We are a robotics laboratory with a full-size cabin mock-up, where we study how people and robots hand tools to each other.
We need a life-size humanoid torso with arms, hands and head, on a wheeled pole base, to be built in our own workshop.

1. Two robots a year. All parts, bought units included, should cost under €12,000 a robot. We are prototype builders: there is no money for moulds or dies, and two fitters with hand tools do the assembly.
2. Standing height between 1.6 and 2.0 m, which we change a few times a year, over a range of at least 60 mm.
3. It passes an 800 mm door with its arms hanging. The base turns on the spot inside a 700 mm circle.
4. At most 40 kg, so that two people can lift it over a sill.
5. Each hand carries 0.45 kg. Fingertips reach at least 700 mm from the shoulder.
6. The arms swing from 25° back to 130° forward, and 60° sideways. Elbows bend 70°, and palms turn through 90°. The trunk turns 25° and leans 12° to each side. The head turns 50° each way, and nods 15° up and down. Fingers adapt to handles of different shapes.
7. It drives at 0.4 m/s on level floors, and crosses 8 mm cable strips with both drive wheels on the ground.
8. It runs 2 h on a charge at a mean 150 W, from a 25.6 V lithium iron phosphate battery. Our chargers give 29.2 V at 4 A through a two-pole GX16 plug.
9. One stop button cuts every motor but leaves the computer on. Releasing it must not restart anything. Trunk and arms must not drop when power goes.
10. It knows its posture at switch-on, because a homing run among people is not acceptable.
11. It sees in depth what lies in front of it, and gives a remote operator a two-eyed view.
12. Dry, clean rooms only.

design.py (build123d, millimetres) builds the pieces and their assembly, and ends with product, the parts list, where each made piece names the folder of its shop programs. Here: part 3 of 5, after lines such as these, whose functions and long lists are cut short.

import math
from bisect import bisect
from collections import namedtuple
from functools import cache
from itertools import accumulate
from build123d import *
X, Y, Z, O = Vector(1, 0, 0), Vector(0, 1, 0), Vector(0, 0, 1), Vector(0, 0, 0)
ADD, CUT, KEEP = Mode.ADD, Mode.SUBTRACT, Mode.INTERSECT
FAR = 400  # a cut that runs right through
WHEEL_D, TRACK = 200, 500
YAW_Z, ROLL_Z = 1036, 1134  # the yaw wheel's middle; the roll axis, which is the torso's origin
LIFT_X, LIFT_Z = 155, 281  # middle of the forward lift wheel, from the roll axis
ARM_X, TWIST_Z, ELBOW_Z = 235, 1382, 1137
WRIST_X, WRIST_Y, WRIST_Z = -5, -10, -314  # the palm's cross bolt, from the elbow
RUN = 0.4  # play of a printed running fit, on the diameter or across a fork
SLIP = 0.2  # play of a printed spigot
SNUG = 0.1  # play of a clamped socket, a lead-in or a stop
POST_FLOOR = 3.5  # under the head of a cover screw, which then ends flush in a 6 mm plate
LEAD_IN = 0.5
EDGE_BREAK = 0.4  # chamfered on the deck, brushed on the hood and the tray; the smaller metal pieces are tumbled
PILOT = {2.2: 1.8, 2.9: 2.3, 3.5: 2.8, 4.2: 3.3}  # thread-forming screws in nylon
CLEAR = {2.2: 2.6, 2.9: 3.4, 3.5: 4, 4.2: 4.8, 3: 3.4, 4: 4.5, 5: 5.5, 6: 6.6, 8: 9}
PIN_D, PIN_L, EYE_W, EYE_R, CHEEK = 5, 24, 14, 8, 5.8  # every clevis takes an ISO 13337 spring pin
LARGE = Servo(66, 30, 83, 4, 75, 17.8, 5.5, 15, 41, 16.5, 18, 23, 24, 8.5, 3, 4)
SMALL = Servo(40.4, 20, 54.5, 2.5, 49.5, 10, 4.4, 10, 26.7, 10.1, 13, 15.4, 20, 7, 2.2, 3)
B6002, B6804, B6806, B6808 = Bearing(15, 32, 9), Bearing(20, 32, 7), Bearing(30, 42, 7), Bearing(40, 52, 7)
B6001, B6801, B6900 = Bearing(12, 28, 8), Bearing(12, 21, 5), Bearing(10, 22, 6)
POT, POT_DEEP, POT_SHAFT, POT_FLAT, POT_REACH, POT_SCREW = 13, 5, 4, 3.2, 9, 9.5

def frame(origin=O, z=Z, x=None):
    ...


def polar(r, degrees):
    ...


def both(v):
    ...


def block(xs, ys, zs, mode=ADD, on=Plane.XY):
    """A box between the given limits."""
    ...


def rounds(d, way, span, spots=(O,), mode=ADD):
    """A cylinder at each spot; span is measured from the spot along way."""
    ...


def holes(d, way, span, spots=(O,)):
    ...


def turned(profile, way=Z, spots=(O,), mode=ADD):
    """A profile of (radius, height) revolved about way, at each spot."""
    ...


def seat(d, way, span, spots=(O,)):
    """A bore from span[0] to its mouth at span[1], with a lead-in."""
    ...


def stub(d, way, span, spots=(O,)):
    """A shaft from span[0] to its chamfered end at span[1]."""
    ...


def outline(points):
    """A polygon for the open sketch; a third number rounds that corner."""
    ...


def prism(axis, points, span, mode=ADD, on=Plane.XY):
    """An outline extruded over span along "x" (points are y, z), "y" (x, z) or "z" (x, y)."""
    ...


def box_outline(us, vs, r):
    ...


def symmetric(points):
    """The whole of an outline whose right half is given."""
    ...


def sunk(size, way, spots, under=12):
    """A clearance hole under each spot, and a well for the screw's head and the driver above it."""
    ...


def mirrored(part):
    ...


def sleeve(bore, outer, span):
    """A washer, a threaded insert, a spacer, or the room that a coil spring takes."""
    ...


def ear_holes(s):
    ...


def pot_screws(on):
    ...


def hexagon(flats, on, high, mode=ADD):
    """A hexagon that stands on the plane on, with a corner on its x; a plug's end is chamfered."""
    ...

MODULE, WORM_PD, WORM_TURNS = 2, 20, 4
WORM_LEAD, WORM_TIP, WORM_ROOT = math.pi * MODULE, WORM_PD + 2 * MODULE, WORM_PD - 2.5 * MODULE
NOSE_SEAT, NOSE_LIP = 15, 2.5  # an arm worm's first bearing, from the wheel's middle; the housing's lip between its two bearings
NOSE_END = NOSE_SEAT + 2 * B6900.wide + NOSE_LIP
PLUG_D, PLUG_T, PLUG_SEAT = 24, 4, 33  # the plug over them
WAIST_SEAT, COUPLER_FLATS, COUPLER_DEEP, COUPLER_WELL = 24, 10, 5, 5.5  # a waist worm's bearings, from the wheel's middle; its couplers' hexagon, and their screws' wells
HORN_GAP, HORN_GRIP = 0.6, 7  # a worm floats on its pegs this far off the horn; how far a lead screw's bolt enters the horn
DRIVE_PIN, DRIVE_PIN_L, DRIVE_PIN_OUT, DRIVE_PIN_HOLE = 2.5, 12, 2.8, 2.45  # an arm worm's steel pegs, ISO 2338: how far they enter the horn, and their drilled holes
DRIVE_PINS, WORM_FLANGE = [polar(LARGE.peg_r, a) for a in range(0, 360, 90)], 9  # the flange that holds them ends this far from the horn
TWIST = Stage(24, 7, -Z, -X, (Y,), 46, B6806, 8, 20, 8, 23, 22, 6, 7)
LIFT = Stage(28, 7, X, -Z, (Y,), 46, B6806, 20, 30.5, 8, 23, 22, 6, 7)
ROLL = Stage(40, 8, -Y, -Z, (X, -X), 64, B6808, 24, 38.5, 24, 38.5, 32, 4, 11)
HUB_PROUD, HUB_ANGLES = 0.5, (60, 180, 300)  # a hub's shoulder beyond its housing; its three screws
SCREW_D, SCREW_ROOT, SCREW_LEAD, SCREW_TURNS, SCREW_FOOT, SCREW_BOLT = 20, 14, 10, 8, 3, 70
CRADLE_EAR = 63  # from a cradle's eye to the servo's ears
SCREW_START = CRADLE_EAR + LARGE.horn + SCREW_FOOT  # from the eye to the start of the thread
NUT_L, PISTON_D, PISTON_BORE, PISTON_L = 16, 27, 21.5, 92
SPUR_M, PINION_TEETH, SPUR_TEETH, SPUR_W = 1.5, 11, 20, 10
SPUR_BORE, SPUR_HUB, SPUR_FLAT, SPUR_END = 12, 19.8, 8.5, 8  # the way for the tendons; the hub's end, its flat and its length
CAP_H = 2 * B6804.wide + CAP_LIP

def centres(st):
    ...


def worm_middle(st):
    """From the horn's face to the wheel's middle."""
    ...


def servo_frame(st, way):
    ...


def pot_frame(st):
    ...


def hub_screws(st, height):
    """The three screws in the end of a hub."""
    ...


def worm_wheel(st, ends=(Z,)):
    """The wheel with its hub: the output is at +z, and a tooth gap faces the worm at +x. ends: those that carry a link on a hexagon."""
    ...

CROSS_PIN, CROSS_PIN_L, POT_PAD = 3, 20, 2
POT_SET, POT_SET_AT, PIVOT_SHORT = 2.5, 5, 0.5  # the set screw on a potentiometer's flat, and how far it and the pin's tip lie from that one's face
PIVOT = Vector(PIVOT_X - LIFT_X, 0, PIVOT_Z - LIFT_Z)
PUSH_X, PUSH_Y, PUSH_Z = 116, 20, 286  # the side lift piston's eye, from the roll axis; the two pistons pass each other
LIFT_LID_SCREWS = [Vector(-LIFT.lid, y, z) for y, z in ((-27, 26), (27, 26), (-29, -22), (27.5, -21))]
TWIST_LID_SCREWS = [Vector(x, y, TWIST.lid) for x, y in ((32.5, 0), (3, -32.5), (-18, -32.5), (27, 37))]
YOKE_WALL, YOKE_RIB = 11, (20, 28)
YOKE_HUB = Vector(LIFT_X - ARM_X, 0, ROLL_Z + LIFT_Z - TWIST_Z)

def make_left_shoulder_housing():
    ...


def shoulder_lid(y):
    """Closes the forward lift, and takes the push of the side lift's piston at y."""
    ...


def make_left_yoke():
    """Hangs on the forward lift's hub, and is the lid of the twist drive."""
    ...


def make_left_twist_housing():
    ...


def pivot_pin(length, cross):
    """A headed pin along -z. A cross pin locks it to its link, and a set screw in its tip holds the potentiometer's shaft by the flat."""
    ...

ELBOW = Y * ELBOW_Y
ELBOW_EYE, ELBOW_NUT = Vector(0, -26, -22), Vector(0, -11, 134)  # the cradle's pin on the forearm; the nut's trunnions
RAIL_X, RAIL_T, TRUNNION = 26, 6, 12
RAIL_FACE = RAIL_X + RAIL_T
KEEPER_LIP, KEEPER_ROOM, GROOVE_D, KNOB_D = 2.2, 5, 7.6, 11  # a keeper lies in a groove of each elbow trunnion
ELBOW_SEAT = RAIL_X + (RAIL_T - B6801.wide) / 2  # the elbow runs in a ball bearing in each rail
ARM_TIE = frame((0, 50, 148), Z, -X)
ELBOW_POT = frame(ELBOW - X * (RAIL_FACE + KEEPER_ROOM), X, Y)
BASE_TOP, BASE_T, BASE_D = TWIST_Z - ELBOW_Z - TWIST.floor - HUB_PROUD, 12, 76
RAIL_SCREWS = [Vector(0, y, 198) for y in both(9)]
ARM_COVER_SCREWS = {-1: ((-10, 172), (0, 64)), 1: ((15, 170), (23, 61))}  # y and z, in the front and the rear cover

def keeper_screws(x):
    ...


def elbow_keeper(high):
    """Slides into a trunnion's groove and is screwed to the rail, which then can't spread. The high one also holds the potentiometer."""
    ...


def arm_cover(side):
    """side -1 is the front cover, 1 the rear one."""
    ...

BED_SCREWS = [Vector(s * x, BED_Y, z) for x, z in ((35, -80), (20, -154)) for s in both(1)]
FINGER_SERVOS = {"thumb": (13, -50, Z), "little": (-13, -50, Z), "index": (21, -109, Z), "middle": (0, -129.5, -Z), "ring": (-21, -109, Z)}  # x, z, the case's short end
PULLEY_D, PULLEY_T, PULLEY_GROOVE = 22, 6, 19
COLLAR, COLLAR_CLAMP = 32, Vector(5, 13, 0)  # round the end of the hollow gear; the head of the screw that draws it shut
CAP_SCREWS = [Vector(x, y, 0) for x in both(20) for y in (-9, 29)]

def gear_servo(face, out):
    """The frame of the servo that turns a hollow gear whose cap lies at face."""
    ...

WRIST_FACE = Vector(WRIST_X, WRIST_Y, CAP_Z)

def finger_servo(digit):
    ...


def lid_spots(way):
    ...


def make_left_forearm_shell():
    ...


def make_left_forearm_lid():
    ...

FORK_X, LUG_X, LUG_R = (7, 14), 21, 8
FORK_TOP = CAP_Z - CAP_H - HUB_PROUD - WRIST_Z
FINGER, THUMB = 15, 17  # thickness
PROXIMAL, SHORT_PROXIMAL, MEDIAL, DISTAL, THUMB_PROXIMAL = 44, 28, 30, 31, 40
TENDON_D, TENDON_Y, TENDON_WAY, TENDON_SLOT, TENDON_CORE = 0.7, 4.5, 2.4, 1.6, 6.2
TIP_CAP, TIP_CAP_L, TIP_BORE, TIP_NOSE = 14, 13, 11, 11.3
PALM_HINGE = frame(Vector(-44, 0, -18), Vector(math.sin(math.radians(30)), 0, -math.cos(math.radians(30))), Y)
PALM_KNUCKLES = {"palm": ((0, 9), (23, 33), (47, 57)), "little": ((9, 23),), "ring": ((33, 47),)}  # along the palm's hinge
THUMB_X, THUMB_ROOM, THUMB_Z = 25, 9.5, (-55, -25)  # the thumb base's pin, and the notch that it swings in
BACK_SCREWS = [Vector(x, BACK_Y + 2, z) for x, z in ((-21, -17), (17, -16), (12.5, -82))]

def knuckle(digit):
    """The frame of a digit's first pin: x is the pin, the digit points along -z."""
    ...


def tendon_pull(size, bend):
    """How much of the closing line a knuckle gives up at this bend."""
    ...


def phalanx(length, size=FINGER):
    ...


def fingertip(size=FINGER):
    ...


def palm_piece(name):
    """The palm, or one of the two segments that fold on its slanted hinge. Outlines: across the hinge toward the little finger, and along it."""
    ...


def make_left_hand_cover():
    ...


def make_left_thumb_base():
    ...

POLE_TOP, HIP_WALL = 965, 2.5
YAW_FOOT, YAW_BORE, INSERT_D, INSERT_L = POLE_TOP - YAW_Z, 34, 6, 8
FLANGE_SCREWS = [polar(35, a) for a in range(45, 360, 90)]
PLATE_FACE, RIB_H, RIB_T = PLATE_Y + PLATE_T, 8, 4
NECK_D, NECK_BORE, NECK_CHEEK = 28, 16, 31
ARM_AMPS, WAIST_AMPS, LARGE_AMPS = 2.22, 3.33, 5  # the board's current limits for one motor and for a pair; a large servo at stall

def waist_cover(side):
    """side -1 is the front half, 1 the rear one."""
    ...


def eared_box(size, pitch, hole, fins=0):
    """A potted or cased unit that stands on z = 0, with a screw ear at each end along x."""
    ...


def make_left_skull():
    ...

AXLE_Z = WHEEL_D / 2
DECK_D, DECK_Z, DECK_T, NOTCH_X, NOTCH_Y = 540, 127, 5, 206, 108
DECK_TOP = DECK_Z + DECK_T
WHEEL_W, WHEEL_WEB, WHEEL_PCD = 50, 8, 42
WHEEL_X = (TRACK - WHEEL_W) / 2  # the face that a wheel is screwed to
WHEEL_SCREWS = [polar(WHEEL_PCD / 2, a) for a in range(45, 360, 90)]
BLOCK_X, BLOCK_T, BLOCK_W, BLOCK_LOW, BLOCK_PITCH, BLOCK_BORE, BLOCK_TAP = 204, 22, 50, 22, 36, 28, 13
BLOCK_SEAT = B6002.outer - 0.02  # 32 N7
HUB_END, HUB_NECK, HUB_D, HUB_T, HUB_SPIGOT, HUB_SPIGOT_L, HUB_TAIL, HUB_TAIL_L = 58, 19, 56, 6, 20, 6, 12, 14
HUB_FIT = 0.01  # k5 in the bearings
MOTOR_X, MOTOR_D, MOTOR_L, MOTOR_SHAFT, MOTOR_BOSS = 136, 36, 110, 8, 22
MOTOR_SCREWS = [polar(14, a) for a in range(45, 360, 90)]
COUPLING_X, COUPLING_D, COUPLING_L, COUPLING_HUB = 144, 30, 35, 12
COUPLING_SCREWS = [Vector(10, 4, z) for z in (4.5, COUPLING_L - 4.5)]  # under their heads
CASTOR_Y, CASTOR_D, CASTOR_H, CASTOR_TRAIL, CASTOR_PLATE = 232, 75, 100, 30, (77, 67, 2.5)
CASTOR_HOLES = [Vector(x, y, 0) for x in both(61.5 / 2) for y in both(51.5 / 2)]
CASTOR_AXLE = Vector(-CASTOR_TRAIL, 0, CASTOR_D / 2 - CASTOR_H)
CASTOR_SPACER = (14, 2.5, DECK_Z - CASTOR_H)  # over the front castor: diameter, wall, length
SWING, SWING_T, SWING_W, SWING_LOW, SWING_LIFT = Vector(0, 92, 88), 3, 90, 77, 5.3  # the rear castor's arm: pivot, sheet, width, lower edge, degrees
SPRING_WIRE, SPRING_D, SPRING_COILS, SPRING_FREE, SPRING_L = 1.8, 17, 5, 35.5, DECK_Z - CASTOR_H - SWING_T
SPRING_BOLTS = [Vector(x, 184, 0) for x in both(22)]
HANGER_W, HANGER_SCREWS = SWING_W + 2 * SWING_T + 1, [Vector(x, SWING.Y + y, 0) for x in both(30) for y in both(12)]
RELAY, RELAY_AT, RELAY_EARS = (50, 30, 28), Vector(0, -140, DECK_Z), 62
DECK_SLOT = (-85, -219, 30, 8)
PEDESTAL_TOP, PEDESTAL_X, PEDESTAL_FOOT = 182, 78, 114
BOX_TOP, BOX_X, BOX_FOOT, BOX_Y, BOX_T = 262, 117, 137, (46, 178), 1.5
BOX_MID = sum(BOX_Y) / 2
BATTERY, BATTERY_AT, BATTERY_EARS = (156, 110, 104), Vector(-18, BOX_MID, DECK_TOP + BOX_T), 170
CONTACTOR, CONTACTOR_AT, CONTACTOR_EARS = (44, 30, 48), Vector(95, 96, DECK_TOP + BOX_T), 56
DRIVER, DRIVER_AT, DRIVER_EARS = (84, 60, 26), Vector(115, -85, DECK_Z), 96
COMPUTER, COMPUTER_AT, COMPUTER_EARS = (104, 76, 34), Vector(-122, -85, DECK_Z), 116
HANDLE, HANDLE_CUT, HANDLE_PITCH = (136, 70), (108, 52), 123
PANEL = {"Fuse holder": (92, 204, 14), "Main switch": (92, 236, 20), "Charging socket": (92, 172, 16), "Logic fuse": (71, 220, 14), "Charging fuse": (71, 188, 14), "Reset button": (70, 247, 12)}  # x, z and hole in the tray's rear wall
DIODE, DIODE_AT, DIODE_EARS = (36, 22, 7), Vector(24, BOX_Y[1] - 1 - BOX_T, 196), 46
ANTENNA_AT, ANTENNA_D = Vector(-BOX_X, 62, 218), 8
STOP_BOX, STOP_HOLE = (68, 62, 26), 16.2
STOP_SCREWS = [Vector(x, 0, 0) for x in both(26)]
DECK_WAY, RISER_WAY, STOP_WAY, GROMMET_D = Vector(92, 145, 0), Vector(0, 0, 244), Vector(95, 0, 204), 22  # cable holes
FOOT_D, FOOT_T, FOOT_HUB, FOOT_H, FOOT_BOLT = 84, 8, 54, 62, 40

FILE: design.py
FOOT_SCREWS = [polar(34, a) for a in range(45, 360, 90)]
LOWER_TUBE, UPPER_TUBE = (40, 2, 605), (35, 2.5, 360)  # diameter, wall, length
FLANGE_D, FLANGE_T, FLANGE_HUB, FLANGE_H, FLANGE_BOLT, SOCKET_FLOOR = 92, 6, 50, 55, 32, 8
FLANGE_SPIGOT = (YAW_BORE - SLIP, 3)
TUBE_PLAY, SOCKET_WAY = 0.1, 28
LOWER_Z, UPPER_Z = PEDESTAL_TOP + SOCKET_FLOOR, POLE_TOP - SOCKET_FLOOR - UPPER_TUBE[2]
COLLAR_Z, COLLAR_D, COLLAR_SPAN = LOWER_Z + LOWER_TUBE[2], 70, (-45, 26)
COLLAR_SCREWS, COLLAR_GRIP, WASHER_T = [Vector(27, 0, z) for z in (-30, 2)], 26, 1
STOP_AT, STOP_PLATE = Vector(0, -COLLAR_D / 2 - 1, COLLAR_Z + COLLAR_SPAN[0] - 26), 5  # the middle of the stop box's back, at hand height; the collar's plate behind it
LOCK_Z, LOCK_D = COLLAR_Z + COLLAR_SPAN[1] + 3, 6
KEY_Z, KEY_WAY, KEY_GRIP, HEIGHTS = COLLAR_Z - 14, polar(1, -45), 47, (0, 35, 70)  # the bolt through the collar and both tubes; how far the pole can be let down
BUSH_L, BUSH_SPIGOT = 20, 15
STRAP_Z, STRAP_W, RISER_Y = (407, 669), 16, 25

# Bent sheet: the path of one face in the plane of the bends, the metal lying to its left; the bend radius is one thickness.
# Holes: the number of the path's leg, the place in the plane of the bends along that leg, the place across, the diameter, and "tap" if it is a thread.
Sheet = namedtuple("Sheet", "axis path t width holes windows", defaults=((),))
SHEET_CORNER = 3
PEDESTAL_SCREWS = [Vector(x, y, 0) for x in both(PEDESTAL_FOOT - 11) for y in both(35)]
HOOD_SCREWS = [Vector(x, BOX_MID + y, 0) for x in both(BOX_FOOT - 8) for y in both(45)]
BRACKET_FOOT = [Vector(-17, y, 0) for y in both(15)]


def hat(x, foot, top, t):
    return [(-foot, 0), (t - x, 0), (t - x, top - t), (x - t, top - t), (x - t, 0), (foot, 0)]


def channel(wide, low, top):
    return [(wide / 2, low), (wide / 2, top), (-wide / 2, top), (-wide / 2, low)]


def ears(at, pitch, way=X):
    return [at + way * v for v in both(pitch / 2)]


PEDESTAL = Sheet("y", hat(PEDESTAL_X, PEDESTAL_FOOT, PEDESTAL_TOP - DECK_TOP, 4), 4, both(44),
                 [*((0 if p.X < 0 else 4, p.X, p.Y, CLEAR[6]) for p in PEDESTAL_SCREWS), *((2, p.X, p.Y, CLEAR[6]) for p in FOOT_SCREWS)])
HOOD = Sheet("y", hat(BOX_X, BOX_FOOT, BOX_TOP - DECK_TOP, BOX_T), BOX_T, BOX_Y,
             [*((0 if p.X < 0 else 4, p.X, p.Y, CLEAR[4]) for p in HOOD_SCREWS), *((2, x, BOX_MID, PILOT[2.9]) for x in both(HANDLE_PITCH / 2)), (1, ANTENNA_AT.Z - DECK_TOP, ANTENNA_AT.Y, ANTENNA_D + 0.2)], [(2, 0, BOX_MID, *HANDLE_CUT, 8)])
TRAY_H = BOX_TOP - DECK_TOP - BOX_T - 1
TRAY = Sheet("x", [(BOX_Y[0] + 1, TRAY_H), (BOX_Y[0] + 1, 0), (BOX_Y[1] - 1, 0), (BOX_Y[1] - 1, TRAY_H)], BOX_T, both(BOX_X - BOX_T - 1.5),
             [*((1, p.Y, p.X, CLEAR[4]) for p in ears(BATTERY_AT, BATTERY_EARS)), *((1, p.Y, p.X, CLEAR[4]) for p in ears(CONTACTOR_AT, CONTACTOR_EARS, Y) + HANGER_SCREWS), (1, DECK_WAY.Y, DECK_WAY.X, GROMMET_D),
              *((0, p.Z - DECK_TOP, p.X, GROMMET_D - 4) for p in (RISER_WAY, STOP_WAY)), *((2, z - DECK_TOP, x, d + 0.2) for x, z, d in PANEL.values()), *((2, p.Z - DECK_TOP, p.X, CLEAR[4]) for p in ears(DIODE_AT, DIODE_EARS))])
MOTOR_BRACKET = Sheet("y", [(4, -24), (4, DECK_Z - AXLE_Z), (-30, DECK_Z - AXLE_Z)], 4, both(25),
                      [(0, 0, 0, MOTOR_BOSS + 0.2), *((0, p.X, p.Y, CLEAR[3]) for p in MOTOR_SCREWS), *((1, p.X, p.Y, 4, "tap") for p in BRACKET_FOOT)])
SWING_ARM = Sheet("y", channel(SWING_W, SWING_LOW, CASTOR_H + SWING_T), SWING_T, (SWING.Y - 12, CASTOR_Y + 34),
                  [*((leg, SWING.Z, SWING.Y, 8.4) for leg in (0, 2)), *((1, p.X, CASTOR_Y + p.Y, CLEAR[8]) for p in CASTOR_HOLES)], [(1, p.X, p.Y + 1, CLEAR[8], 13, 4) for p in SPRING_BOLTS])
HANGER = Sheet("y", channel(HANGER_W, SWING_LOW, DECK_Z), SWING_T, (SWING.Y - 20, SWING.Y + 20),
               [*((leg, SWING.Z, SWING.Y, 8.4) for leg in (0, 2)), *((1, p.X, p.Y, CLEAR[4]) for p in HANGER_SCREWS)])
DECK_HOLES = [*((p - Y * CASTOR_Y, CLEAR[8]) for p in CASTOR_HOLES), *((Vector(x, y), CLEAR[6]) for x in both(BLOCK_X - BLOCK_T / 2) for y in both(BLOCK_PITCH / 2)),
              *((Vector(s * (MOTOR_X + p.X), p.Y), CLEAR[4]) for p in BRACKET_FOOT for s in both(1)), *((p, CLEAR[6]) for p in PEDESTAL_SCREWS), (DECK_WAY, GROMMET_D)]
DECK_TAPS = [(p, 4) for p in [*HOOD_SCREWS, *ears(BATTERY_AT, BATTERY_EARS), *ears(CONTACTOR_AT, CONTACTOR_EARS, Y), *ears(DRIVER_AT, DRIVER_EARS), *ears(COMPUTER_AT, COMPUTER_EARS), *ears(RELAY_AT, RELAY_EARS), *HANGER_SCREWS]]
DECK_TAPS += [(p, 8) for p in SPRING_BOLTS]


def legs(sheet):
    """Start, direction and length of each leg, in the plane of the bends."""
    points = [Vector(p) for p in sheet.path]
    return [(a, (b - a).normalized(), (b - a).length) for a, b in zip(points, points[1:])]


def on_sheet(sheet, leg, along, across):
    """The frame of a place on a leg: x along the leg, z through the metal."""
    start, way, _ = legs(sheet)[leg]
    at = Vector(along, start.Y) if abs(way.X) > 0.5 else Vector(start.X, along)
    space = lambda v, w=0: Vector(v.X, w, v.Y) if sheet.axis == "y" else Vector(w, v.X, v.Y)
    return frame(space(at, across), space(Z.cross(way)), space(way))


def bent(sheet):
    near, far, parts = [], [], legs(sheet)
    for k, point in enumerate(sheet.path):
        before, after = parts[max(k - 1, 0)][1], parts[min(k, len(parts) - 1)][1]
        turn = round(before.cross(after).Z)
        inside = Vector(point) + (Z.cross(before) + Z.cross(after) * abs(turn)) * sheet.t
        near.append((*point, sheet.t * (2 if turn > 0 else 1)) if turn else point)
        far.append((inside.X, inside.Y, sheet.t * (1 if turn > 0 else 2)) if turn else (inside.X, inside.Y))
    with BuildPart() as part:
        prism(sheet.axis, near + far[::-1], sheet.width)
        fillet([e for e in part.edges().filter_by(GeomType.LINE) if abs(e.length - sheet.t) < 1e-6], SHEET_CORNER)
        for leg, along, across, d, *_ in sheet.holes:
            on = on_sheet(sheet, leg, along, across)
            holes(d, on.z_dir, (0, sheet.t), [on.origin])
        for leg, along, across, l, w, r in sheet.windows:
            prism("z", box_outline(both(l / 2), both(w / 2), r), (0, sheet.t), CUT, on_sheet(sheet, leg, along, across))
    return part.part


def deck_plan():
    with BuildSketch() as plan:
        Circle(DECK_D / 2)
        with Locations(*[(s * (NOTCH_X + DECK_D / 4), 0) for s in both(1)]):
            RectangleRounded(DECK_D / 2, 2 * NOTCH_Y, 10, mode=CUT)
        fillet([v for v in plan.vertices() if abs(v.X) > NOTCH_X + 20], 6)
        for p, d in DECK_HOLES + DECK_TAPS:
            with Locations((p.X, p.Y)):
                Circle(d / 2, mode=CUT)
        with Locations(DECK_SLOT[:2]):
            SlotOverall(*DECK_SLOT[2:], mode=CUT)
    return plan.face()


def open_cuts(face):
    """The deck's slot and cable holes, which no screw's head covers."""
    return [wire for wire in face.inner_wires() if wire.bounding_box().size.X > 2 * CLEAR[8]]


def make_deck():
    with BuildPart() as deck:
        extrude(deck_plan(), DECK_T, dir=Z)
        chamfer([edge for face in deck.faces().filter_by(Axis.Z) for wire in (face.outer_wire(), *open_cuts(face)) for edge in wire.edges()], EDGE_BREAK)
    return deck.part


def make_bearing_block():
    """The axle is z, the outer face z = 0; the deck lies on the +y side."""
    top = DECK_Z - AXLE_Z
    with BuildPart() as part:
        block(both(BLOCK_W / 2), (-BLOCK_LOW, top), (-BLOCK_T, 0))
        seat(BLOCK_SEAT, Z, (-2 * B6002.wide, 0))
        holes(BLOCK_BORE, Z, (-BLOCK_T, 0))
        spots = [Vector(x, top, -BLOCK_T / 2) for x in both(BLOCK_PITCH / 2)]
        turned([(0, 0), (3, 0), (3, BLOCK_TAP), (2.5, BLOCK_TAP), (2.5, BLOCK_TAP + 3), (0, BLOCK_TAP + 4.5)], -Y, spots, CUT)
    return part.part


def make_wheel_hub():
    """The wheel's face is z = 0, the motor at -z."""
    r, shoulder, step = (B6002.bore + HUB_FIT) / 2, BLOCK_X - WHEEL_X, HUB_TAIL_L - HUB_END
    with BuildPart() as hub:
        turned([(0, step), (r - LEAD_IN, step), (r, step + LEAD_IN), (r, shoulder), (HUB_NECK / 2, shoulder), (HUB_NECK / 2, -HUB_T), (HUB_D / 2, -HUB_T), (HUB_D / 2, 0), (0, 0)])
        stub(HUB_SPIGOT - 0.1, Z, (0, HUB_SPIGOT_L))
        stub(HUB_TAIL, Z, (step, -HUB_END))
        holes(5, Z, (-HUB_T, 0), WHEEL_SCREWS)
    return hub.part


def make_coupling():
    with BuildPart() as coupling:
        rounds(COUPLING_D, Z, (0, COUPLING_L))
        for bore, end, way in ((MOTOR_SHAFT, O, Z), (HUB_TAIL, Z * COUPLING_L, -Z)):
            holes(bore, way, (0, COUPLING_HUB + 1), [end])
            block((0, FAR), both(0.6), (0, COUPLING_HUB - 3), CUT, frame(end, way, X))
        sunk(4, Y, COUPLING_SCREWS, 4)
        holes(4, -Y, (0, COUPLING_D), COUPLING_SCREWS)
    return coupling.part


def make_wheel():
    r = WHEEL_D / 2
    with BuildPart() as wheel:
        with BuildSketch(Plane.XZ):
            add(outline([(HUB_SPIGOT / 2, 0), (32, 0), (40, 6), (64, 6), (68, 0), (r, 0, 21), (r, WHEEL_W, 21), (68, WHEEL_W), (62, 40), (58, 14), (32, WHEEL_WEB), (HUB_SPIGOT / 2, WHEEL_WEB)]))
        revolve(axis=Axis.Z)
        holes(CLEAR[5], Z, (0, WHEEL_WEB), WHEEL_SCREWS)
        holes(16, Z, (0, WHEEL_W), [polar(48, a) for a in range(0, 360, 60)])
    return wheel.part


def make_wheel_motor():
    with BuildPart() as motor:
        r = MOTOR_D / 2
        turned([(0, -MOTOR_L), (r - 2, -MOTOR_L), (r - 2, 14 - MOTOR_L), (r - 0.2, 14 - MOTOR_L), (r - 0.2, -40), (r, -40), (r, 0), (MOTOR_BOSS / 2, 0), (MOTOR_BOSS / 2, 2.5), (0, 2.5)])
        holes(3, Z, (-7, 0), MOTOR_SCREWS)
        holes(MOTOR_SHAFT + 0.2, Z, (-7, 3))
    return motor.part


def make_wheel_motor_shaft():
    with BuildPart() as shaft:
        stub(MOTOR_SHAFT, Z, (-6.9, 20))
        block((MOTOR_SHAFT / 2 - 1, MOTOR_SHAFT), both(MOTOR_SHAFT), (5, 20), CUT)
    return shaft.part


def make_set_screw():
    with BuildPart() as screw:  # ISO 4026 M2.5 x 2.5
        turned([(0, -POT_SET), (0.95, -POT_SET), (POT_SET / 2, 0.3 - POT_SET), (POT_SET / 2, 0), (0, 0)])
        hexagon(1.3, frame(O, -Z, X), 1, CUT)
    return screw.part


def make_castor_plate():
    l, w, t = CASTOR_PLATE
    with BuildPart() as plate:
        prism("z", box_outline(both(l / 2), both(w / 2), 6), (-t, 0))
        turned([(0, -t), (18, -t), (23, -6.8), (5, -6.8), (5, -14.2), (7.4, -14.2), (4.8, -16.6), (0, -16.6)])
        holes(8.2, Z, (-t, 0), CASTOR_HOLES)
    return plate.part


def make_castor_fork():
    x, _, z = CASTOR_AXLE
    with BuildPart() as fork:
        prism("y", [(24, -11.5), (-25, -11.5), (x - 11, z + 2, 6), (x - 4, z - 12, 6), (x + 10, z - 7, 6), (24, -20.5)], both(18.5))
        block(both(FAR), both(16), (-FAR, -14), CUT)
        turned([(0, -11.5), (25, -11.5), (23, -7), (0, -7)])
        holes(10.2, Z, (-20, 0))
        rounds(8, Y, both(18.5), [CASTOR_AXLE])
        for way in both(Y):
            rounds(14, way, (18.5, 24), [CASTOR_AXLE])
    return fork.part


def make_castor_wheel():
    rim, web = 0.38 * CASTOR_D, 0.33 * CASTOR_D
    half = [(4.1, 15.8), (9.2, 15.8), (9.2, 5), (web, 5), (web, 11.75), (rim, 11.75), (rim, 12.5), (CASTOR_D / 2, 12.5, 4)]
    with BuildPart() as wheel:
        with BuildSketch(Plane.XY.offset(CASTOR_AXLE.Z)):
            with Locations((CASTOR_AXLE.X, 0)):
                add(outline([*half, *((r, -y, *corner) for r, y, *corner in reversed(half))]))
        revolve(axis=Axis(CASTOR_AXLE, Y))
    return wheel.part

def make_battery():
    l, w, h = BATTERY
    with BuildPart() as battery:
        add(eared_box(BATTERY, BATTERY_EARS, CLEAR[4]))
        rounds(12, Z, (h, h + 5), [Vector(l / 2 - 12, y, 0) for y in both(w / 2 - 14)])  # terminals
    return battery.part


def make_handle():
    (l, w), (cl, cw) = HANDLE, HANDLE_CUT
    with BuildPart() as handle:
        prism("z", box_outline(both(l / 2), both(w / 2), 8), (0, 1.5))
        prism("z", box_outline(both(cl / 2 - 0.3), both(cw / 2 - 0.3), 8), (-12, 0))
        prism("z", box_outline(both(cl / 2 - 1.5), both(cw / 2 - 1.5), 7), (-10.8, 1.5), CUT)
        holes(CLEAR[2.9], Z, (0, 1.5), [X * x for x in both(HANDLE_PITCH / 2)])
    return handle.part


def make_handle_bail():
    with BuildPart() as bail:
        prism("z", [(46, 18), (38, 18), (38, -10, 6), (-38, -10, 6), (-38, 18), (-46, 18), (-46, -18, 12), (46, -18, 12)], (-10.8, -3))
    return bail.part


def panel_part(d, collar, out, deep):
    """A fuse holder, switch or socket with a thread of diameter d; the panel's face is z = 0."""
    with BuildPart() as part:
        turned([(0, -deep), (d / 2 - 1, -deep), (d / 2 - 1, -9), (d / 2, -9), (d / 2, 0), (collar / 2, 0), (collar / 2, 2), (d / 2 - 1, 2), (d / 2 - 2, out), (0, out)])
    return part.part


def make_antenna():
    with BuildPart() as antenna:
        turned([(0, -9), (ANTENNA_D / 2, -9), (ANTENNA_D / 2, 0), (5.5, 0), (5.5, 12), (0, 12)])
        turned([(0, 0), (4.5, 0), (3.5, 44), (2, 46), (0, 46)], Vector(math.sin(math.radians(30)), 0, math.cos(math.radians(30))), [Z * 8])
    return antenna.part


def panel_nut(d):
    with BuildPart() as nut:
        with BuildSketch():
            RegularPolygon(d / 2 + 1.5, 6, major_radius=False)
            Circle(d / 2, mode=CUT)
        extrude(amount=-3)
    return nut.part


def grommet(d, t):
    with BuildPart() as ring:
        turned([(d / 2 - 2, -1.5), (d / 2 + 2, -1.5), (d / 2 + 2, 0), (d / 2, 0), (d / 2, t), (d / 2 + 2, t), (d / 2 + 2, t + 1.5), (d / 2 - 2, t + 1.5)])
    return ring.part


def make_stop_box():
    l, w, h = STOP_BOX
    with BuildPart() as box:
        prism("z", box_outline(both(l / 2), both(w / 2), 8), (0, h))
        fillet(box.edges().group_by(Axis.Z)[-1], 4)
        prism("z", box_outline(both(l / 2 - 2.5), both(w / 2 - 2.5), 5.5), (0, h - 2), CUT)
        for p in STOP_SCREWS:
            block((p.X * 0.83, p.X * 1.25), both(4.5), (0, h - 1))
        holes(PILOT[3.5], Z, (0, 12), STOP_SCREWS)
        holes(STOP_HOLE, Z, (0, h))
    return box.part


def make_stop_button():
    """16 mm emergency stop with its contact block; the panel's face is z = 0."""
    with BuildPart() as button:
        turned([(0, -28), (7.8, -28), (7.8, -9.5), (8, -9.5), (8, 0), (10, 0), (10, 5), (0, 5)])
        holes(13.3, Z, (0, 5))
    return button.part


def make_stop_head():
    with BuildPart() as head:
        with Locations((0, 0, 20)):
            Cylinder(15, 14)
        fillet(head.edges().group_by(Axis.Z)[-1], 7)
        rounds(13.1, Z, (4, 14))
    return head.part


def make_stop_nut():
    with BuildPart() as nut:
        rounds(20, Z, (-6, -2))
        holes(16, Z, (-6, -2))
    return nut.part


def pole_socket(d, t, hub, high, tube, bolt):
    """A turned flange on z = 0 with a socket for a tube, and the hole of its cross bolt."""
    bore = (tube + TUBE_PLAY) / 2
    turned([(SOCKET_WAY / 2, 0), (d / 2 - LEAD_IN, 0), (d / 2, LEAD_IN), (d / 2, t), (hub / 2, t), (hub / 2, high - 2), (hub / 2 - 2, high), (bore + LEAD_IN, high), (bore, high - LEAD_IN), (bore, SOCKET_FLOOR), (SOCKET_WAY / 2, SOCKET_FLOOR)])
    holes(6.1, X, both(hub), [Z * bolt])


def make_pole_foot():
    with BuildPart() as foot:
        pole_socket(FOOT_D, FOOT_T, FOOT_HUB, FOOT_H, LOWER_TUBE[0], FOOT_BOLT)
        holes(CLEAR[6], Z, (0, FOOT_T), FOOT_SCREWS)
    return foot.part


def make_pole_flange():
    with BuildPart() as flange:
        pole_socket(FLANGE_D, FLANGE_T, FLANGE_HUB, FLANGE_H, UPPER_TUBE[0], FLANGE_BOLT)
        stub(FLANGE_SPIGOT[0], -Z, (0, FLANGE_SPIGOT[1]))
        holes(SOCKET_WAY, -Z, (0, FLANGE_SPIGOT[1]))
        holes(CLEAR[5], Z, (0, FLANGE_T), FLANGE_SCREWS)
    return flange.part


LOWER_HOLES = [(FOOT_BOLT - SOCKET_FLOOR, X), (KEY_Z - LOWER_Z, KEY_WAY)]
UPPER_HOLES = [(POLE_TOP - FLANGE_BOLT - UPPER_Z, Y), *((z - UPPER_Z + drop, way) for z, way in ((LOCK_Z, X), (KEY_Z, KEY_WAY)) for drop in HEIGHTS)]  # the holes for the two lower heights


def pole_tube(size, cross_holes=()):
    d, wall, length = size
    with BuildPart() as tube:
        with BuildSketch():
            Circle(d / 2)
            Circle(d / 2 - wall, mode=CUT)
        extrude(amount=length)
        for z, way in cross_holes:
            holes(6.1, way, both(d), [Z * z])
    return tube.part


def make_pole_collar():
    """Sits on the lower tube's end at z = 0, and is drawn shut on both tubes."""
    (low, high), r, lower, upper = COLLAR_SPAN, COLLAR_D / 2, LOWER_TUBE[0] / 2, UPPER_TUBE[0] / 2
    with BuildPart() as collar:
        with BuildSketch(Plane.XZ):
            add(outline([(lower + 1, low), (r, low, 2), (r, 11, 10), (23, high), (upper + 1, high), (upper, high - 1), (upper, 0), (lower, 0), (lower, low + 1)]))
        revolve(axis=Axis.Z)
        back, (l, w, _) = STOP_AT - Z * COLLAR_Z, STOP_BOX
        prism("z", box_outline(both(l / 2), both(w / 2), 8), (-STOP_PLATE, 0), on=frame(back, -Y, X))
        block(both(10), (back.Y + 1, -lower - SNUG), (back.Z - w / 2, low + 2))  # bears on the tube when the button is pushed
        holes(32, Y, (0, 16), [back])  # for the button's cable
        holes(CLEAR[3.5], Y, (0, STOP_PLATE), [back + p for p in STOP_SCREWS])
        block((0, FAR), both(1), both(FAR), CUT)
        block(both(10), (RISER_Y - 1, FAR), both(FAR), CUT)  # the harness lies in this groove
        for way in both(Y):
            turned([(0, 0), (CLEAR[5] / 2, 0), (CLEAR[5] / 2, COLLAR_GRIP / 2), (6.3, COLLAR_GRIP / 2), (6.3, 40), (0, 40)], way, COLLAR_SCREWS, CUT)
        for way, well in ((KEY_WAY, 11), (-KEY_WAY, 15)):
            turned([(0, 0), (CLEAR[6] / 2, 0), (CLEAR[6] / 2, KEY_GRIP / 2), (well / 2, KEY_GRIP / 2), (well / 2, COLLAR_D), (0, COLLAR_D)], way, [Z * (KEY_Z - COLLAR_Z)], CUT)
    return collar.part


def make_guide_bush():
    """Plugs the upper tube's foot at z = 0, and slides in the lower tube."""
    with BuildPart() as bush:
        stub(LOWER_TUBE[0] - 2 * LOWER_TUBE[1] - RUN, -Z, (0, BUSH_L))
        stub(UPPER_TUBE[0] - 2 * UPPER_TUBE[1] - SLIP, Z, (0, BUSH_SPIGOT))
        holes(22, Z, (-BUSH_L, BUSH_SPIGOT))
    return bush.part


def make_lock_pin():
    with BuildPart() as pin:
        stub(LOCK_D, -X, (-25, 25))
        rounds(10, X, (25, 35))
        with Locations((-UPPER_TUBE[0] / 2 - 1.6, 0, LOCK_D / 2 - 0.9)):
            Sphere(1.5)  # the sprung ball
        with Locations(Location((44, 0, 18), (90, 0, 0))):
            Torus(22, 0.9)
    return pin.part


def make_strap():
    with BuildPart() as strap:
        for more, mode in ((1, ADD), (0, CUT)):
            with BuildSketch():
                add(outline(symmetric([(11 + more, RISER_Y + 5 + more, 5 + more), (17 + more, 0)])))
                Circle(LOWER_TUBE[0] / 2 + more)
            extrude(amount=STRAP_W, mode=mode)
    return strap.part


# ================================================================ the pieces that share a recipe
def make_motor_bracket():
    return bent(MOTOR_BRACKET)


def make_pedestal():
    return bent(PEDESTAL)


def make_tray():
    return bent(TRAY)


def make_hood():
    return bent(HOOD)


def make_castor_arm():
    return bent(SWING_ARM)


def make_castor_hanger():
    return bent(HANGER)


def make_castor_spacer():
    return pole_tube(CASTOR_SPACER)


def make_castor_spring():
    return sleeve(SPRING_D - 2 * SPRING_WIRE, SPRING_D, (0, SPRING_L))


def make_lower_tube():
    return pole_tube(LOWER_TUBE, LOWER_HOLES)


def make_upper_tube():
    return pole_tube(UPPER_TUBE, UPPER_HOLES)


def make_roll_wheel():
    return worm_wheel(ROLL, both(Z))


def make_waist_rear_cover():
    return waist_cover(1)


def make_waist_front_cover():
    return waist_cover(-1)


def make_neck_pin():
    return pivot_pin(2 * NECK_CHEEK - PIVOT_SHORT, NECK_CHEEK)


def make_right_skull():
    return mirrored(make_left_skull())


def make_lift_wheel():
    return worm_wheel(LIFT)


def make_left_shoulder_lid():
    return shoulder_lid(PUSH_Y)


def make_shoulder_pin():
    return pivot_pin(2 * PLATE_FACE + POT_PAD - PIVOT_SHORT, PLATE_FACE)


def make_twist_wheel():
    return worm_wheel(TWIST)


def make_left_palm():
    return palm_piece("palm")


def make_long_phalanx():
    return phalanx(PROXIMAL)


def make_middle_phalanx():
    return phalanx(MEDIAL)


def make_fingertip():
    return fingertip()


def make_thumb_phalanx():
    return phalanx(THUMB_PROXIMAL, THUMB)


def make_thumb_tip():
    return fingertip(THUMB)


def make_left_ring_segment():
    return palm_piece("ring")


def make_left_little_segment():
    return palm_piece("little")


def make_short_phalanx():
    return phalanx(SHORT_PROXIMAL)


def make_elbow_keeper():
    return elbow_keeper(POST_FLOOR)


def make_elbow_pot_keeper():
    return elbow_keeper(KEEPER_ROOM + POT_DEEP)


def make_arm_rear_cover():
    return arm_cover(1)


def make_arm_front_cover():
    return arm_cover(-1)


def make_right_shoulder_housing():
    return mirrored(make_left_shoulder_housing())


def make_right_shoulder_lid():
    return mirrored(shoulder_lid(-PUSH_Y))


def make_right_twist_housing():
    return mirrored(make_left_twist_housing())


def make_right_yoke():
    return mirrored(make_left_yoke())


def make_right_forearm_shell():
    return mirrored(make_left_forearm_shell())


def make_right_palm():
    return mirrored(make_left_palm())


def make_right_thumb_base():
    return mirrored(make_left_thumb_base())


def make_right_ring_segment():
    return mirrored(make_left_ring_segment())


def make_right_little_segment():
    return mirrored(make_left_little_segment())


def make_right_hand_cover():
    return mirrored(make_left_hand_cover())


def make_right_forearm_lid():
    return mirrored(make_left_forearm_lid())


# ================================================================ where everything goes, and in which order
places, bodies, joins, joints, couples, loops, drives, tools, cables, stops, springs = {}, {"base": []}, [], [], [], [], [], [], [], [], []
PALE, GREY, BLACK, ORANGE = "#cfd2c3 plastic", "#a9aa9c plastic", "#17181a plastic", "#e8601c plastic"
steps = [[]]  # the order of assembly, and under it those of the groups that are being built aside


class Site:
    """A link's origin. With side -1 everything that is given for the left is mirrored to the right."""

    def __init__(self, origin=O, side=1):
        self.origin, self.side, self.hand = Vector(origin), side, "Left" if side > 0 else "Right"

    def way(self, v):
        return Vector(self.side * v.X, v.Y, v.Z)

    def point(self, p):
        return self.way(self.origin + Vector(p))

    def axis(self, v):
        return self.way(v) * self.side

    def place(self, on):
        """For a piece that is symmetric about its own y = 0; None keeps the robot's own directions."""
        return Pos(self.point(O)) if on is None else frame(self.point(on.origin), self.way(on.z_dir), self.way(on.x_dir)).location

    def upright(self, on):
        """For a piece that is symmetric about its own x = 0."""
        return frame(self.point(on.origin), self.way(on.z_dir), self.axis(on.x_dir)).location

    def copy(self, piece, body, on=None):
        places.setdefault(piece, []).append(on if isinstance(on, Location) else self.place(on))
        bodies.setdefault(body, []).append(name := f"{piece}-{len(places[piece])}")
        return name

    def step(self, names, way, travel, **how):
        steps[-1].append({"put": names, **({"from": self.way(way), "travel": travel} if steps[-1] else {}), **how})

    def put(self, piece, body, on=None, way=Z, travel=100, **how):
        self.step([name := self.copy(piece, body, on)], way, travel, **how)
        return name

    def screws(self, piece, body, spots, way, travel=40):
        self.step(names := [self.copy(piece, body, frame(p, way)) for p in spots], way, travel)
        return names

    def unit(self, pieces, on_bodies, on, way, travel):
        """The fixed and the moving part of a bought unit."""
        ons = on if isinstance(on, tuple) else (on, on)
        self.step(names := [self.copy(*args) for args in zip(pieces, on_bodies, ons)], way, travel)
        return names

    def pin(self, piece, body, tight_in, at, way, length):
        name = self.put(piece, body, frame(at - way * (length / 2), way), way, length + 25)
        joins.append([name, tight_in, "press"])
        return name

    def hinge(self, name, on, moves, at, axis, limits=None, **more):
        joints.append({"name": name, "type": "hinge", "on": on, "moves": moves, "at": self.point(at), "axis": self.axis(axis), **({"range": limits} if limits else {}), **more})

    def group(self):
        steps.append([])

    def fit_group(self, name, way, travel, **how):
        built = steps.pop()
        steps[-1].append({"group": name, "steps": built})
        self.step(["@" + name], way, travel, **how)


def copies(piece, shape):
    return [at * shape for at in places[piece]]


def drive(joint, by, stall, speed, teeth=math.inf, share=1):
    """A servo gives a third of its stall torque in steady use, and at most the share that the board's current limit allows.
    teeth: the torque at which printed teeth yield; they are rated at 0.6 of it, and the motor can't reach it."""
    assert share * stall < 0.8 * teeth
    drives.append({"joint": joint, "by": by, "rated": round(min(stall / 3, 0.6 * teeth), 2), "peak": round(share * stall, 2), "speed": round(speed)})


def teeth_yield(module, teeth, wide, contact_ratio):
    """N m on a wheel, by Lewis, with the load shared between the teeth that are in mesh."""
    return NYLON_YIELD * wide * module * math.pi * (0.154 - 0.912 / teeth) / (0.25 + 0.75 / contact_ratio) * module * teeth / 2000


LARGE_STALL, LARGE_SPEED, SMALL_STALL, SMALL_SPEED = 2.4, 430, 1.0, 350  # N m and degrees a second at 6 V
WORM_EFFICIENCY, SCREW_EFFICIENCY, SPUR_EFFICIENCY = 0.4, 0.5, 0.9  # greased nylon
NYLON_YIELD = 42  # MPa


def fit_servo(site, kind, body, rotor, on, way, travel=60, spin=0):
    """A servo and its ear screws, which come from the same side."""
    s, screw = (LARGE, "Screw 4.2x13") if kind == "Large" else (SMALL, "Screw 2.9x9.5")
    names = site.unit((f"{kind} servo case", f"{kind} servo output"), (body, rotor), (on, Plane(on.location * Rot(0, 0, spin))), way, travel)
    high = s.ear if way.dot(on.z_dir) > 0 else 0
    site.screws(screw, body, [on.from_local_coords(p + Z * high) for p in ear_holes(s)], way)
    return names


BEARINGS = {B6001: "6001", B6002: "6002", B6801: "6801", B6804: "6804", B6806: "6806", B6808: "6808", B6900: "6900"}


def fit_bearing(site, b, outer_body, inner_body, at, axis, way, travel=40):
    return site.unit((f"Bearing {BEARINGS[b]} outer", f"Bearing {BEARINGS[b]} inner"), (outer_body, inner_body), frame(at, axis), way, travel)


def pushed(rings, seat, hub):
    joins.extend([ring, piece, "press"] for ring, piece in zip(rings, (seat, hub)))


def fit_pot(site, body, moving, on, link=None):
    """Its body is trapped by two screws. Its shaft is pushed into the D hole of link; or it lies in a steel pin, flat up, under a set screw."""
    if not link:
        site.put("Pot holder", body, on, Z, 60)
    _, shaft = site.unit(("Pot body", "Pot shaft"), (body, moving), (on, on if link else frame(on.origin, on.z_dir, Z)), -on.z_dir, 20)
    site.screws("Washer screw 2.9x6.5" if link else "Washer screw 2.9x13", body, pot_screws(on), -on.z_dir, 20)
    if link:
        joins.append([shaft, link, "press"])
    else:
        site.screws("Set screw", moving, [on.origin + on.z_dir * POT_SET_AT + Z * (POT_FLAT - POT_SHAFT / 2 + POT_SET)], Z, 35)


def fit_wheel(site, st, piece, fixed, moving, housing, lid_piece, lid_screws, hub_piece=None):
    """Output bearing, wheel and second bearing go into the open housing, and the screwed lid holds them between shoulders. Returns the wheel and the lid."""
    first = fit_bearing(site, st.bearing, fixed, moving, st.out * st.near, st.out, -st.out, 60)
    wheel = site.put(piece, moving, frame(O, st.out, st.to_worm), -st.out, 70)
    second = fit_bearing(site, st.bearing, fixed, moving, -st.out * st.far, -st.out, -st.out)
    lid = site.put(lid_piece, fixed, None, -st.out, 60)
    site.screws("Screw 3.5x16", fixed, lid_screws, -st.out, 25)
    pushed(first, housing, site.put(hub_piece, moving, None, st.out, 60) if hub_piece else wheel)
    pushed(second, lid, wheel)
    return wheel, lid


def horn_frame(st, way):
    return frame(st.to_worm * centres(st) + way * worm_middle(st), -way, -st.to_worm)


def fit_waist_worm(site, st, joint, fixed, housing, wheel):
    """It is screwed in through its tunnel, past the wheel; a bearing and a coupler follow at each end."""
    axis, rotor = st.to_worm * centres(st), f"{joint} worm"
    worm = site.put("Waist worm", rotor, frame(axis, -X, -st.to_worm), X, 115, lead=WORM_LEAD, at=site.point(axis))
    for way in st.to_servo:
        pushed(fit_bearing(site, B6001, fixed, rotor, axis + way * WAIST_SEAT, way, way, 50), housing, worm)
        site.put("Worm coupler", rotor, on := horn_frame(st, way), way, 40)
        site.screws("Washer screw 4.2x19", rotor, [on.offset(COUPLER_WELL).origin], way, 50)
    power_worm(site, st, joint, fixed, worm, wheel, WAIST_AMPS)


def fit_nose_bearing(site, st, joint, fixed, way):
    """One of an arm worm's two. The one that comes from behind can't pass the wheel, so it goes in first."""
    reach = NOSE_SEAT + B6900.wide if way.Y > 0 else NOSE_END - B6900.wide
    return fit_bearing(site, B6900, fixed, f"{joint} worm", st.to_worm * centres(st) - Y * reach, way, way, 75)


def fit_arm_drive(site, st, joint, fixed, moving, housing_piece, wheel_piece, lid_piece, lid_screws):
    """The worm is screwed in through its tunnel, past the wheel. Returns the housing and the lid."""
    on, axis, rotor = horn_frame(st, Y), st.to_worm * centres(st), f"{joint} worm"
    housing = site.put(housing_piece, fixed)
    rear = fit_nose_bearing(site, st, joint, fixed, Y)
    wheel, lid = fit_wheel(site, st, wheel_piece, fixed, moving, housing, lid_piece, lid_screws)
    fit_pot(site, fixed, moving, pot_frame(st), wheel)
    site.group()
    worm = site.put("Arm worm", rotor, on)
    for p in DRIVE_PINS:
        site.pin("Drive pin", rotor, worm, on.from_local_coords(p + Z * (DRIVE_PIN_L / 2 - DRIVE_PIN_OUT)), Y, DRIVE_PIN_L)
    site.fit_group(rotor, Y, 85, lead=WORM_LEAD, at=site.point(on.origin))
    for rings in (rear, fit_nose_bearing(site, st, joint, fixed, -Y)):
        pushed(rings, housing, worm)
    site.screws("Washer screw 4.2x19", rotor, [axis - Y * NOSE_END], -Y)
    joins.append([site.put("Worm plug", fixed, frame(axis - Y * PLUG_SEAT, -Y, -Z), -Y, 15), housing, "press"])
    power_worm(site, st, joint, fixed, worm, wheel, ARM_AMPS)
    return housing, lid


def power_worm(site, st, joint, fixed, worm, wheel, amps):
    """The worm's one or two servos, which share amps."""
    back, axis, rotor = st.to_servo[0], st.to_worm * centres(st), f"{joint} worm"
    servos = [fit_servo(site, "Large", fixed, rotor, servo_frame(st, way), way, 40) for way in st.to_servo]
    joints.append({"name": rotor, "type": "hinge", "on": fixed, "moves": rotor, "at": site.point(axis), "axis": site.way(-back)})
    turning = next(j["axis"] for j in joints if j["name"] == joint)
    couples.append({"follows": rotor, "drive": joint, "ratio": -st.teeth * round(turning.cross(site.way(st.to_worm)).dot(site.way(-back))), "between": [worm, wheel]})
    drive(joint, servos[0], len(servos) * LARGE_STALL * st.teeth * WORM_EFFICIENCY, LARGE_SPEED / st.teeth, teeth_yield(MODULE, st.teeth, 2 * st.half, 1.8), amps / len(servos) / LARGE_AMPS)


def build_jack(site, joint, on_body, to_body, holder, eye, far, long_side, nut, levers, comes, pin_way):
    """A screw piston from the cradle's eye in holder to the pin at far. The long side of the servo points along long_side. levers: the least and the most over the range."""
    way, reach = (far - eye).normalized(), (far - eye).length
    pin = long_side.cross(way).normalized()
    x = way.cross(pin) * -1
    cradle_body, rotor, nut_body = f"{joint} cradle", f"{joint} screw", f"{joint} nut"
    start = reach - (PISTON_L if nut == "Piston" else 0)
    spin = -360 * (start - SCREW_START) / SCREW_LEAD * site.side
    site.group()
    site.put("Cradle", cradle_body, frame(eye, way, x))
    servo = fit_servo(site, "Large", cradle_body, rotor, frame(eye + way * CRADLE_EAR, way, x), way, 60, spin)
    site.fit_group(cradle_body, comes, 90)
    site.pin("Clevis pin", on_body, holder, eye, pin_way, PIN_L)
    horn = eye + way * (CRADLE_EAR + LARGE.horn)
    screw = site.put("Lead screw", rotor, Plane(frame(horn, way, x).location * Rot(0, 0, spin)), way, 15)
    site.screws("Screw M4x70", rotor, [horn + way * (SCREW_BOLT - HORN_GRIP)], way, 100)
    runner = site.put(nut, nut_body, frame(eye + way * start, way, x), way, SCREW_START + SCREW_LEAD * (SCREW_TURNS + 2) - start, lead=SCREW_LEAD, at=site.point(horn))
    site.hinge(cradle_body, on_body, cradle_body, eye, pin)
    joints.append({"name": nut_body, "type": "slide", "on": cradle_body, "moves": nut_body, "at": site.point(eye + way * start), "axis": site.way(way)})
    joints.append({"name": rotor, "type": "hinge", "on": cradle_body, "moves": rotor, "at": site.point(horn), "axis": site.way(way)})
    loops.append({"between": [nut_body, to_body], "at": site.point(far), "axis": site.axis(pin)})
    couples.append({"follows": rotor, "drive": nut_body, "ratio": -360 / SCREW_LEAD, "between": [screw, runner]})
    drive(joint, servo, LARGE_STALL * SCREW_EFFICIENCY * 2 * math.pi * levers[0] / SCREW_LEAD, LARGE_SPEED * SCREW_LEAD / (2 * math.pi * levers[1]), share=ARM_AMPS / LARGE_AMPS)


def fit_gear_drive(site, joint, kind, fixed, moving, face, out, limits):
    """Servo, pinion, and the cap with the hollow gear in its bearings. Returns that gear."""
    on, rotor = gear_servo(face, out), f"{joint} pinion"
    servo = fit_servo(site, kind, fixed, rotor, on, out, 80)
    pinion = site.put("Pinion", rotor, on.offset(SMALL.horn), out, 40)
    site.screws("Screw M3x12", rotor, [on.origin + out * (SMALL.horn + 7)], out)
    site.group()
    cap = site.put("Gear cap", fixed, site.upright(frame(face, out, Y.cross(out))))
    inner = fit_bearing(site, B6804, fixed, moving, face, out, -out)
    gear = site.put("Hollow gear", moving, site.upright(frame(face, out, Y.cross(out))), -out, 40)
    outer = fit_bearing(site, B6804, fixed, moving, face + out * (CAP_H - B6804.wide), out, out)
    for pair in (inner, outer):
        pushed(pair, cap, gear)
    site.fit_group(f"{joint} cap", out, 30)
    site.screws("Screw 2.9x13", fixed, [face + p + out * 4 for p in CAP_SCREWS], out)
    site.hinge(joint, fixed, moving, face, out, limits)
    site.hinge(rotor, fixed, rotor, on.origin, out)
    couples.append({"follows": rotor, "drive": joint, "ratio": -SPUR_TEETH / PINION_TEETH, "between": [pinion, gear]})
    drive(joint, servo, SMALL_STALL * SPUR_EFFICIENCY * SPUR_TEETH / PINION_TEETH, SMALL_SPEED * PINION_TEETH / SPUR_TEETH, teeth_yield(SPUR_M, PINION_TEETH, SPUR_W, 1.35) * SPUR_TEETH / PINION_TEETH)
    return gear


def fit_collar(site, piece, body, gear, middle, way, travel):
    """A piece that is clamped on a hollow gear's end. It isn't handed, so its clamp screw comes from +x on both sides."""
    joins.append([site.put(piece, body, None, way, travel), gear, "clamp"])
    site.screws("Screw 2.9x9.5", body, [middle - Y * (COLLAR / 2)], -Y, 60)
    site.screws("Screw 2.9x13", body, [middle + site.way(COLLAR_CLAMP)], site.way(X), 30)


def tie(site, piece, body, on, round_what):
    steps[-1].append({"put": [name := site.copy(piece, body, on)], "in_place": "wound"})
    joins.append([name, round_what, "tie"])


def build_shoulder(side):
    """The forward lift in its housing, which hangs on the side lift's pin between the torso plates."""
    site = Site((LIFT_X, 0, ROLL_Z + LIFT_Z), side)
    h = site.hand.lower()
    shoulder, yoke = f"{h} shoulder", f"{h} yoke"
    site.hinge(f"{h} forward lift", shoulder, yoke, O, -X, [-30, 150])
    site.group()
    housing, lid = fit_arm_drive(site, LIFT, f"{h} forward lift", shoulder, yoke, f"{site.hand} shoulder housing", "Lift wheel", f"{site.hand} shoulder lid", LIFT_LID_SCREWS)
    site.fit_group(shoulder, X, 80)
    pin = site.put("Shoulder pin", shoulder, site.upright(frame(PIVOT - Y * PLATE_FACE, -Y, X)), -Y, 100)
    joins.append([site.pin("Cross pin", shoulder, housing, PIVOT, X, CROSS_PIN_L), pin, "press"])
    fit_pot(site, "torso", shoulder, frame(PIVOT + Y * (PLATE_FACE + POT_PAD), -Y, X))
    site.pin("Clevis pin", shoulder, lid, Vector(PUSH_X - LIFT_X, side * PUSH_Y, PUSH_Z - LIFT_Z), -Y, PIN_L)


def build_arm(side):
    site = Site((ARM_X, 0, TWIST_Z), side)
    h = site.hand.lower()
    yoke, arm, fore = f"{h} yoke", f"{h} upper arm", f"{h} forearm"
    site.hinge(f"{h} twist", yoke, arm, O, Z, [-70, 70])
    site.group()
    fit_arm_drive(site, TWIST, f"{h} twist", yoke, arm, f"{site.hand} twist housing", "Twist wheel", f"{site.hand} yoke", TWIST_LID_SCREWS)
    site.fit_group(f"{h} twist drive", X, 40)
    site.screws("Screw 3.5x19", yoke, [YOKE_HUB + p for p in hub_screws(LIFT, LIFT.floor + HUB_PROUD + YOKE_WALL)], X, 90)

    site = Site((ARM_X, 0, ELBOW_Z), side)
    level = Pos(site.point(O))
    site.put("Arm base", arm, site.place(frame(O, Z, X)), -Z, 30)
    site.screws("Screw 3.5x19", arm, [Z * (TWIST_Z - ELBOW_Z) + p for p in hub_screws(TWIST, TWIST.floor + HUB_PROUD + BASE_T)], -Z, 50)

    def rail(way):
        name = site.put("Rail", arm, Pos(site.point(way * (RAIL_X + RAIL_T / 2))), way, 20)
        site.screws("Screw 3.5x16", arm, [p + way * RAIL_FACE for p in RAIL_SCREWS], way, 25)
        return fit_bearing(site, B6801, arm, fore, ELBOW + way * ELBOW_SEAT, way, way, 20), name

    inner = rail(-X)
    site.hinge(f"{h} elbow", arm, fore, ELBOW, -X, [0, 80])
    site.group()
    shell = site.put(f"{site.hand} forearm shell", fore)
    build_jack(site, f"{h} elbow", fore, arm, shell, ELBOW_EYE, ELBOW_NUT, Y, "Elbow nut", (30, 42), Z, X)
    site.put("Servo bed", fore, level, -Y, 70)
    site.screws("Screw 2.9x13", fore, BED_SCREWS, -Y, 60)
    servos = {}
    for digit in FINGER_SERVOS:
        on, rotor = finger_servo(digit), f"{h} {digit} pulley"
        servos[digit] = fit_servo(site, "Standard", fore, rotor, on, -Y, 80)
        site.put("Pulley", rotor, on.offset(SMALL.horn), -Y, 40)
        site.screws("Screw M3x8", rotor, [on.origin - Y * (SMALL.horn + 3)], -Y)
    build_hand(side, servos, fit_gear_drive(site, f"{h} wrist", "Standard", fore, f"{h} hand", WRIST_FACE, -Z, [-9, 90]))
    site.put(f"{site.hand} forearm lid", fore, None, -Y, 40)
    for way in both(X):
        site.screws("Screw 2.9x9.5", fore, [p + way * 2 for p in lid_spots(way)], way, 25)
    site.fit_group(f"{h} forearm", X, 30)
    for rings, name in (inner, rail(X)):
        pushed(rings, name, shell)
    for piece, way in (("Elbow keeper", X), ("Elbow pot keeper", -X)):
        site.put(piece, arm, site.upright(frame(ELBOW + way * RAIL_FACE, way, Z.cross(way))), Z, 20)
        site.screws("Screw 2.9x9.5", arm, keeper_screws(way.X * (RAIL_FACE + POST_FLOOR)), way, 20)
    fit_pot(site, arm, fore, ELBOW_POT, shell)
    for piece, end in (("Arm rear cover", 1), ("Arm front cover", -1)):
        cover = site.put(piece, arm, level, Y * end, 70)
        if end > 0:
            tie(site, "Cable tie", arm, site.upright(ARM_TIE), cover)
        for way in both(X):
            site.screws("Screw 2.9x9.5", arm, [Vector(0, y, z) + way * (RAIL_FACE + POST_FLOOR) for y, z in ARM_COVER_SCREWS[end]], way, 25)


DIGITS = {"middle": (PROXIMAL, MEDIAL), "index": (PROXIMAL, MEDIAL), "thumb": (THUMB_PROXIMAL,), "ring": (PROXIMAL, MEDIAL), "little": (SHORT_PROXIMAL, MEDIAL)}
PHALANGES = {PROXIMAL: "Long phalanx", SHORT_PROXIMAL: "Short phalanx", MEDIAL: "Middle phalanx", THUMB_PROXIMAL: "Thumb phalanx"}
CURL, THUMB_CURL, THUMB_SWING, PALM_FOLD = (80, 80, 60), (40, 50), 70, 12  # degrees at each joint, closed
TENDON_EFFICIENCY = 0.7  # braided line through nylon

def build_hand(side, servos, gear):
    site = Site(Vector(ARM_X + WRIST_X, WRIST_Y, ELBOW_Z + WRIST_Z), side)
    h = site.hand.lower()
    hand = f"{h} hand"
    fit_collar(site, "Wrist fork", hand, gear, Z * (FORK_TOP - SPUR_END / 2), -Z, 20)
    site.group()
    palm = site.put(f"{site.hand} palm", hand)
    for digit, lengths in DIGITS.items():
        name, parent, holder, chain = f"{h} {digit}", hand, palm, []
        if digit == "thumb":
            parent = f"{name} base"
            holder = site.put(f"{site.hand} thumb base", parent, None, X, 30)
            site.pin("Palm pin", hand, palm, Vector(THUMB_X, 0, THUMB_Z[0] - 8 + 27.5), Z, 55)
            site.hinge(name, hand, parent, Vector(THUMB_X, 0, sum(THUMB_Z) / 2), -Z, [0, THUMB_SWING])
            chain.append((name, THUMB_SWING))
        elif digit in PALM_KNUCKLES:
            parent = f"{name} segment"
            holder = site.put(f"{site.hand} {digit} segment", parent, None, -PALM_HINGE.y_dir, 30)
            site.hinge(parent, hand, parent, PALM_HINGE.origin + PALM_HINGE.z_dir * (sum(PALM_KNUCKLES[digit][0]) / 2), -PALM_HINGE.z_dir, [0, PALM_FOLD])
            chain.append((parent, PALM_FOLD))
        on = knuckle(digit)
        for k, (length, curl) in enumerate(zip((*lengths, DISTAL), THUMB_CURL if digit == "thumb" else CURL), 1):
            link, last = f"{name} {k}", k > len(lengths)
            joint = name if k == 1 and digit != "thumb" else link
            piece = site.put(("Thumb tip" if digit == "thumb" else "Fingertip") if last else PHALANGES[length], link, site.upright(on), -on.z_dir, 20)
            site.pin("Thumb pin" if digit == "thumb" else "Finger pin", parent, holder, on.origin, on.x_dir * (1 if digit == "index" else -1), 16 if digit == "thumb" else 14)
            site.hinge(joint, parent, link, on.origin, -on.x_dir, [0, curl])
            chain.append((joint, curl))
            parent, holder, on = link, piece, on.offset(-length)
        joins.append([site.put("Thumb cap" if digit == "thumb" else "Finger cap", parent, site.upright(on.offset(TIP_CAP_L)), -on.z_dir, 15), holder, "press"])
        swing = dict(chain)[name]
        pull = sum(tendon_pull(THUMB if digit == "thumb" else FINGER, curl) for _, curl in chain)
        ratio = round(math.degrees(2 * pull / (PULLEY_GROOVE + TENDON_D)) / swing, 2)
        Site((ARM_X, 0, ELBOW_Z), side).hinge(f"{name} pulley", f"{h} forearm", f"{name} pulley", finger_servo(digit).origin, -Y, [0, round(ratio * swing, 1)])
        couples.append({"follows": f"{name} pulley", "drive": name, "ratio": ratio, "cable": True})
        couples.extend({"follows": joint, "drive": name, "ratio": curl / swing, "cable": True} for joint, curl in chain if joint != name)
        drive(name, servos[digit], SMALL_STALL * ratio * TENDON_EFFICIENCY, SMALL_SPEED / ratio)
    site.pin("Palm pin", hand, palm, PALM_HINGE.origin + PALM_HINGE.z_dir * 27.5, -PALM_HINGE.z_dir, 55)
    site.put(f"{site.hand} hand cover", hand, None, Y, 20)
    site.screws("Screw 2.2x9.5", hand, BACK_SCREWS, Y, 20)
    site.fit_group(hand, -Z, 30)
    site.screws("Bolt M6x50", hand, [-X * LUG_X], -X, 60)
    site.screws("Nut M6", hand, [X * LUG_X], X, 15)
    tools.append({"on": palm, "at": site.point((0, -30, -65)), "payload_kg": 0.45})
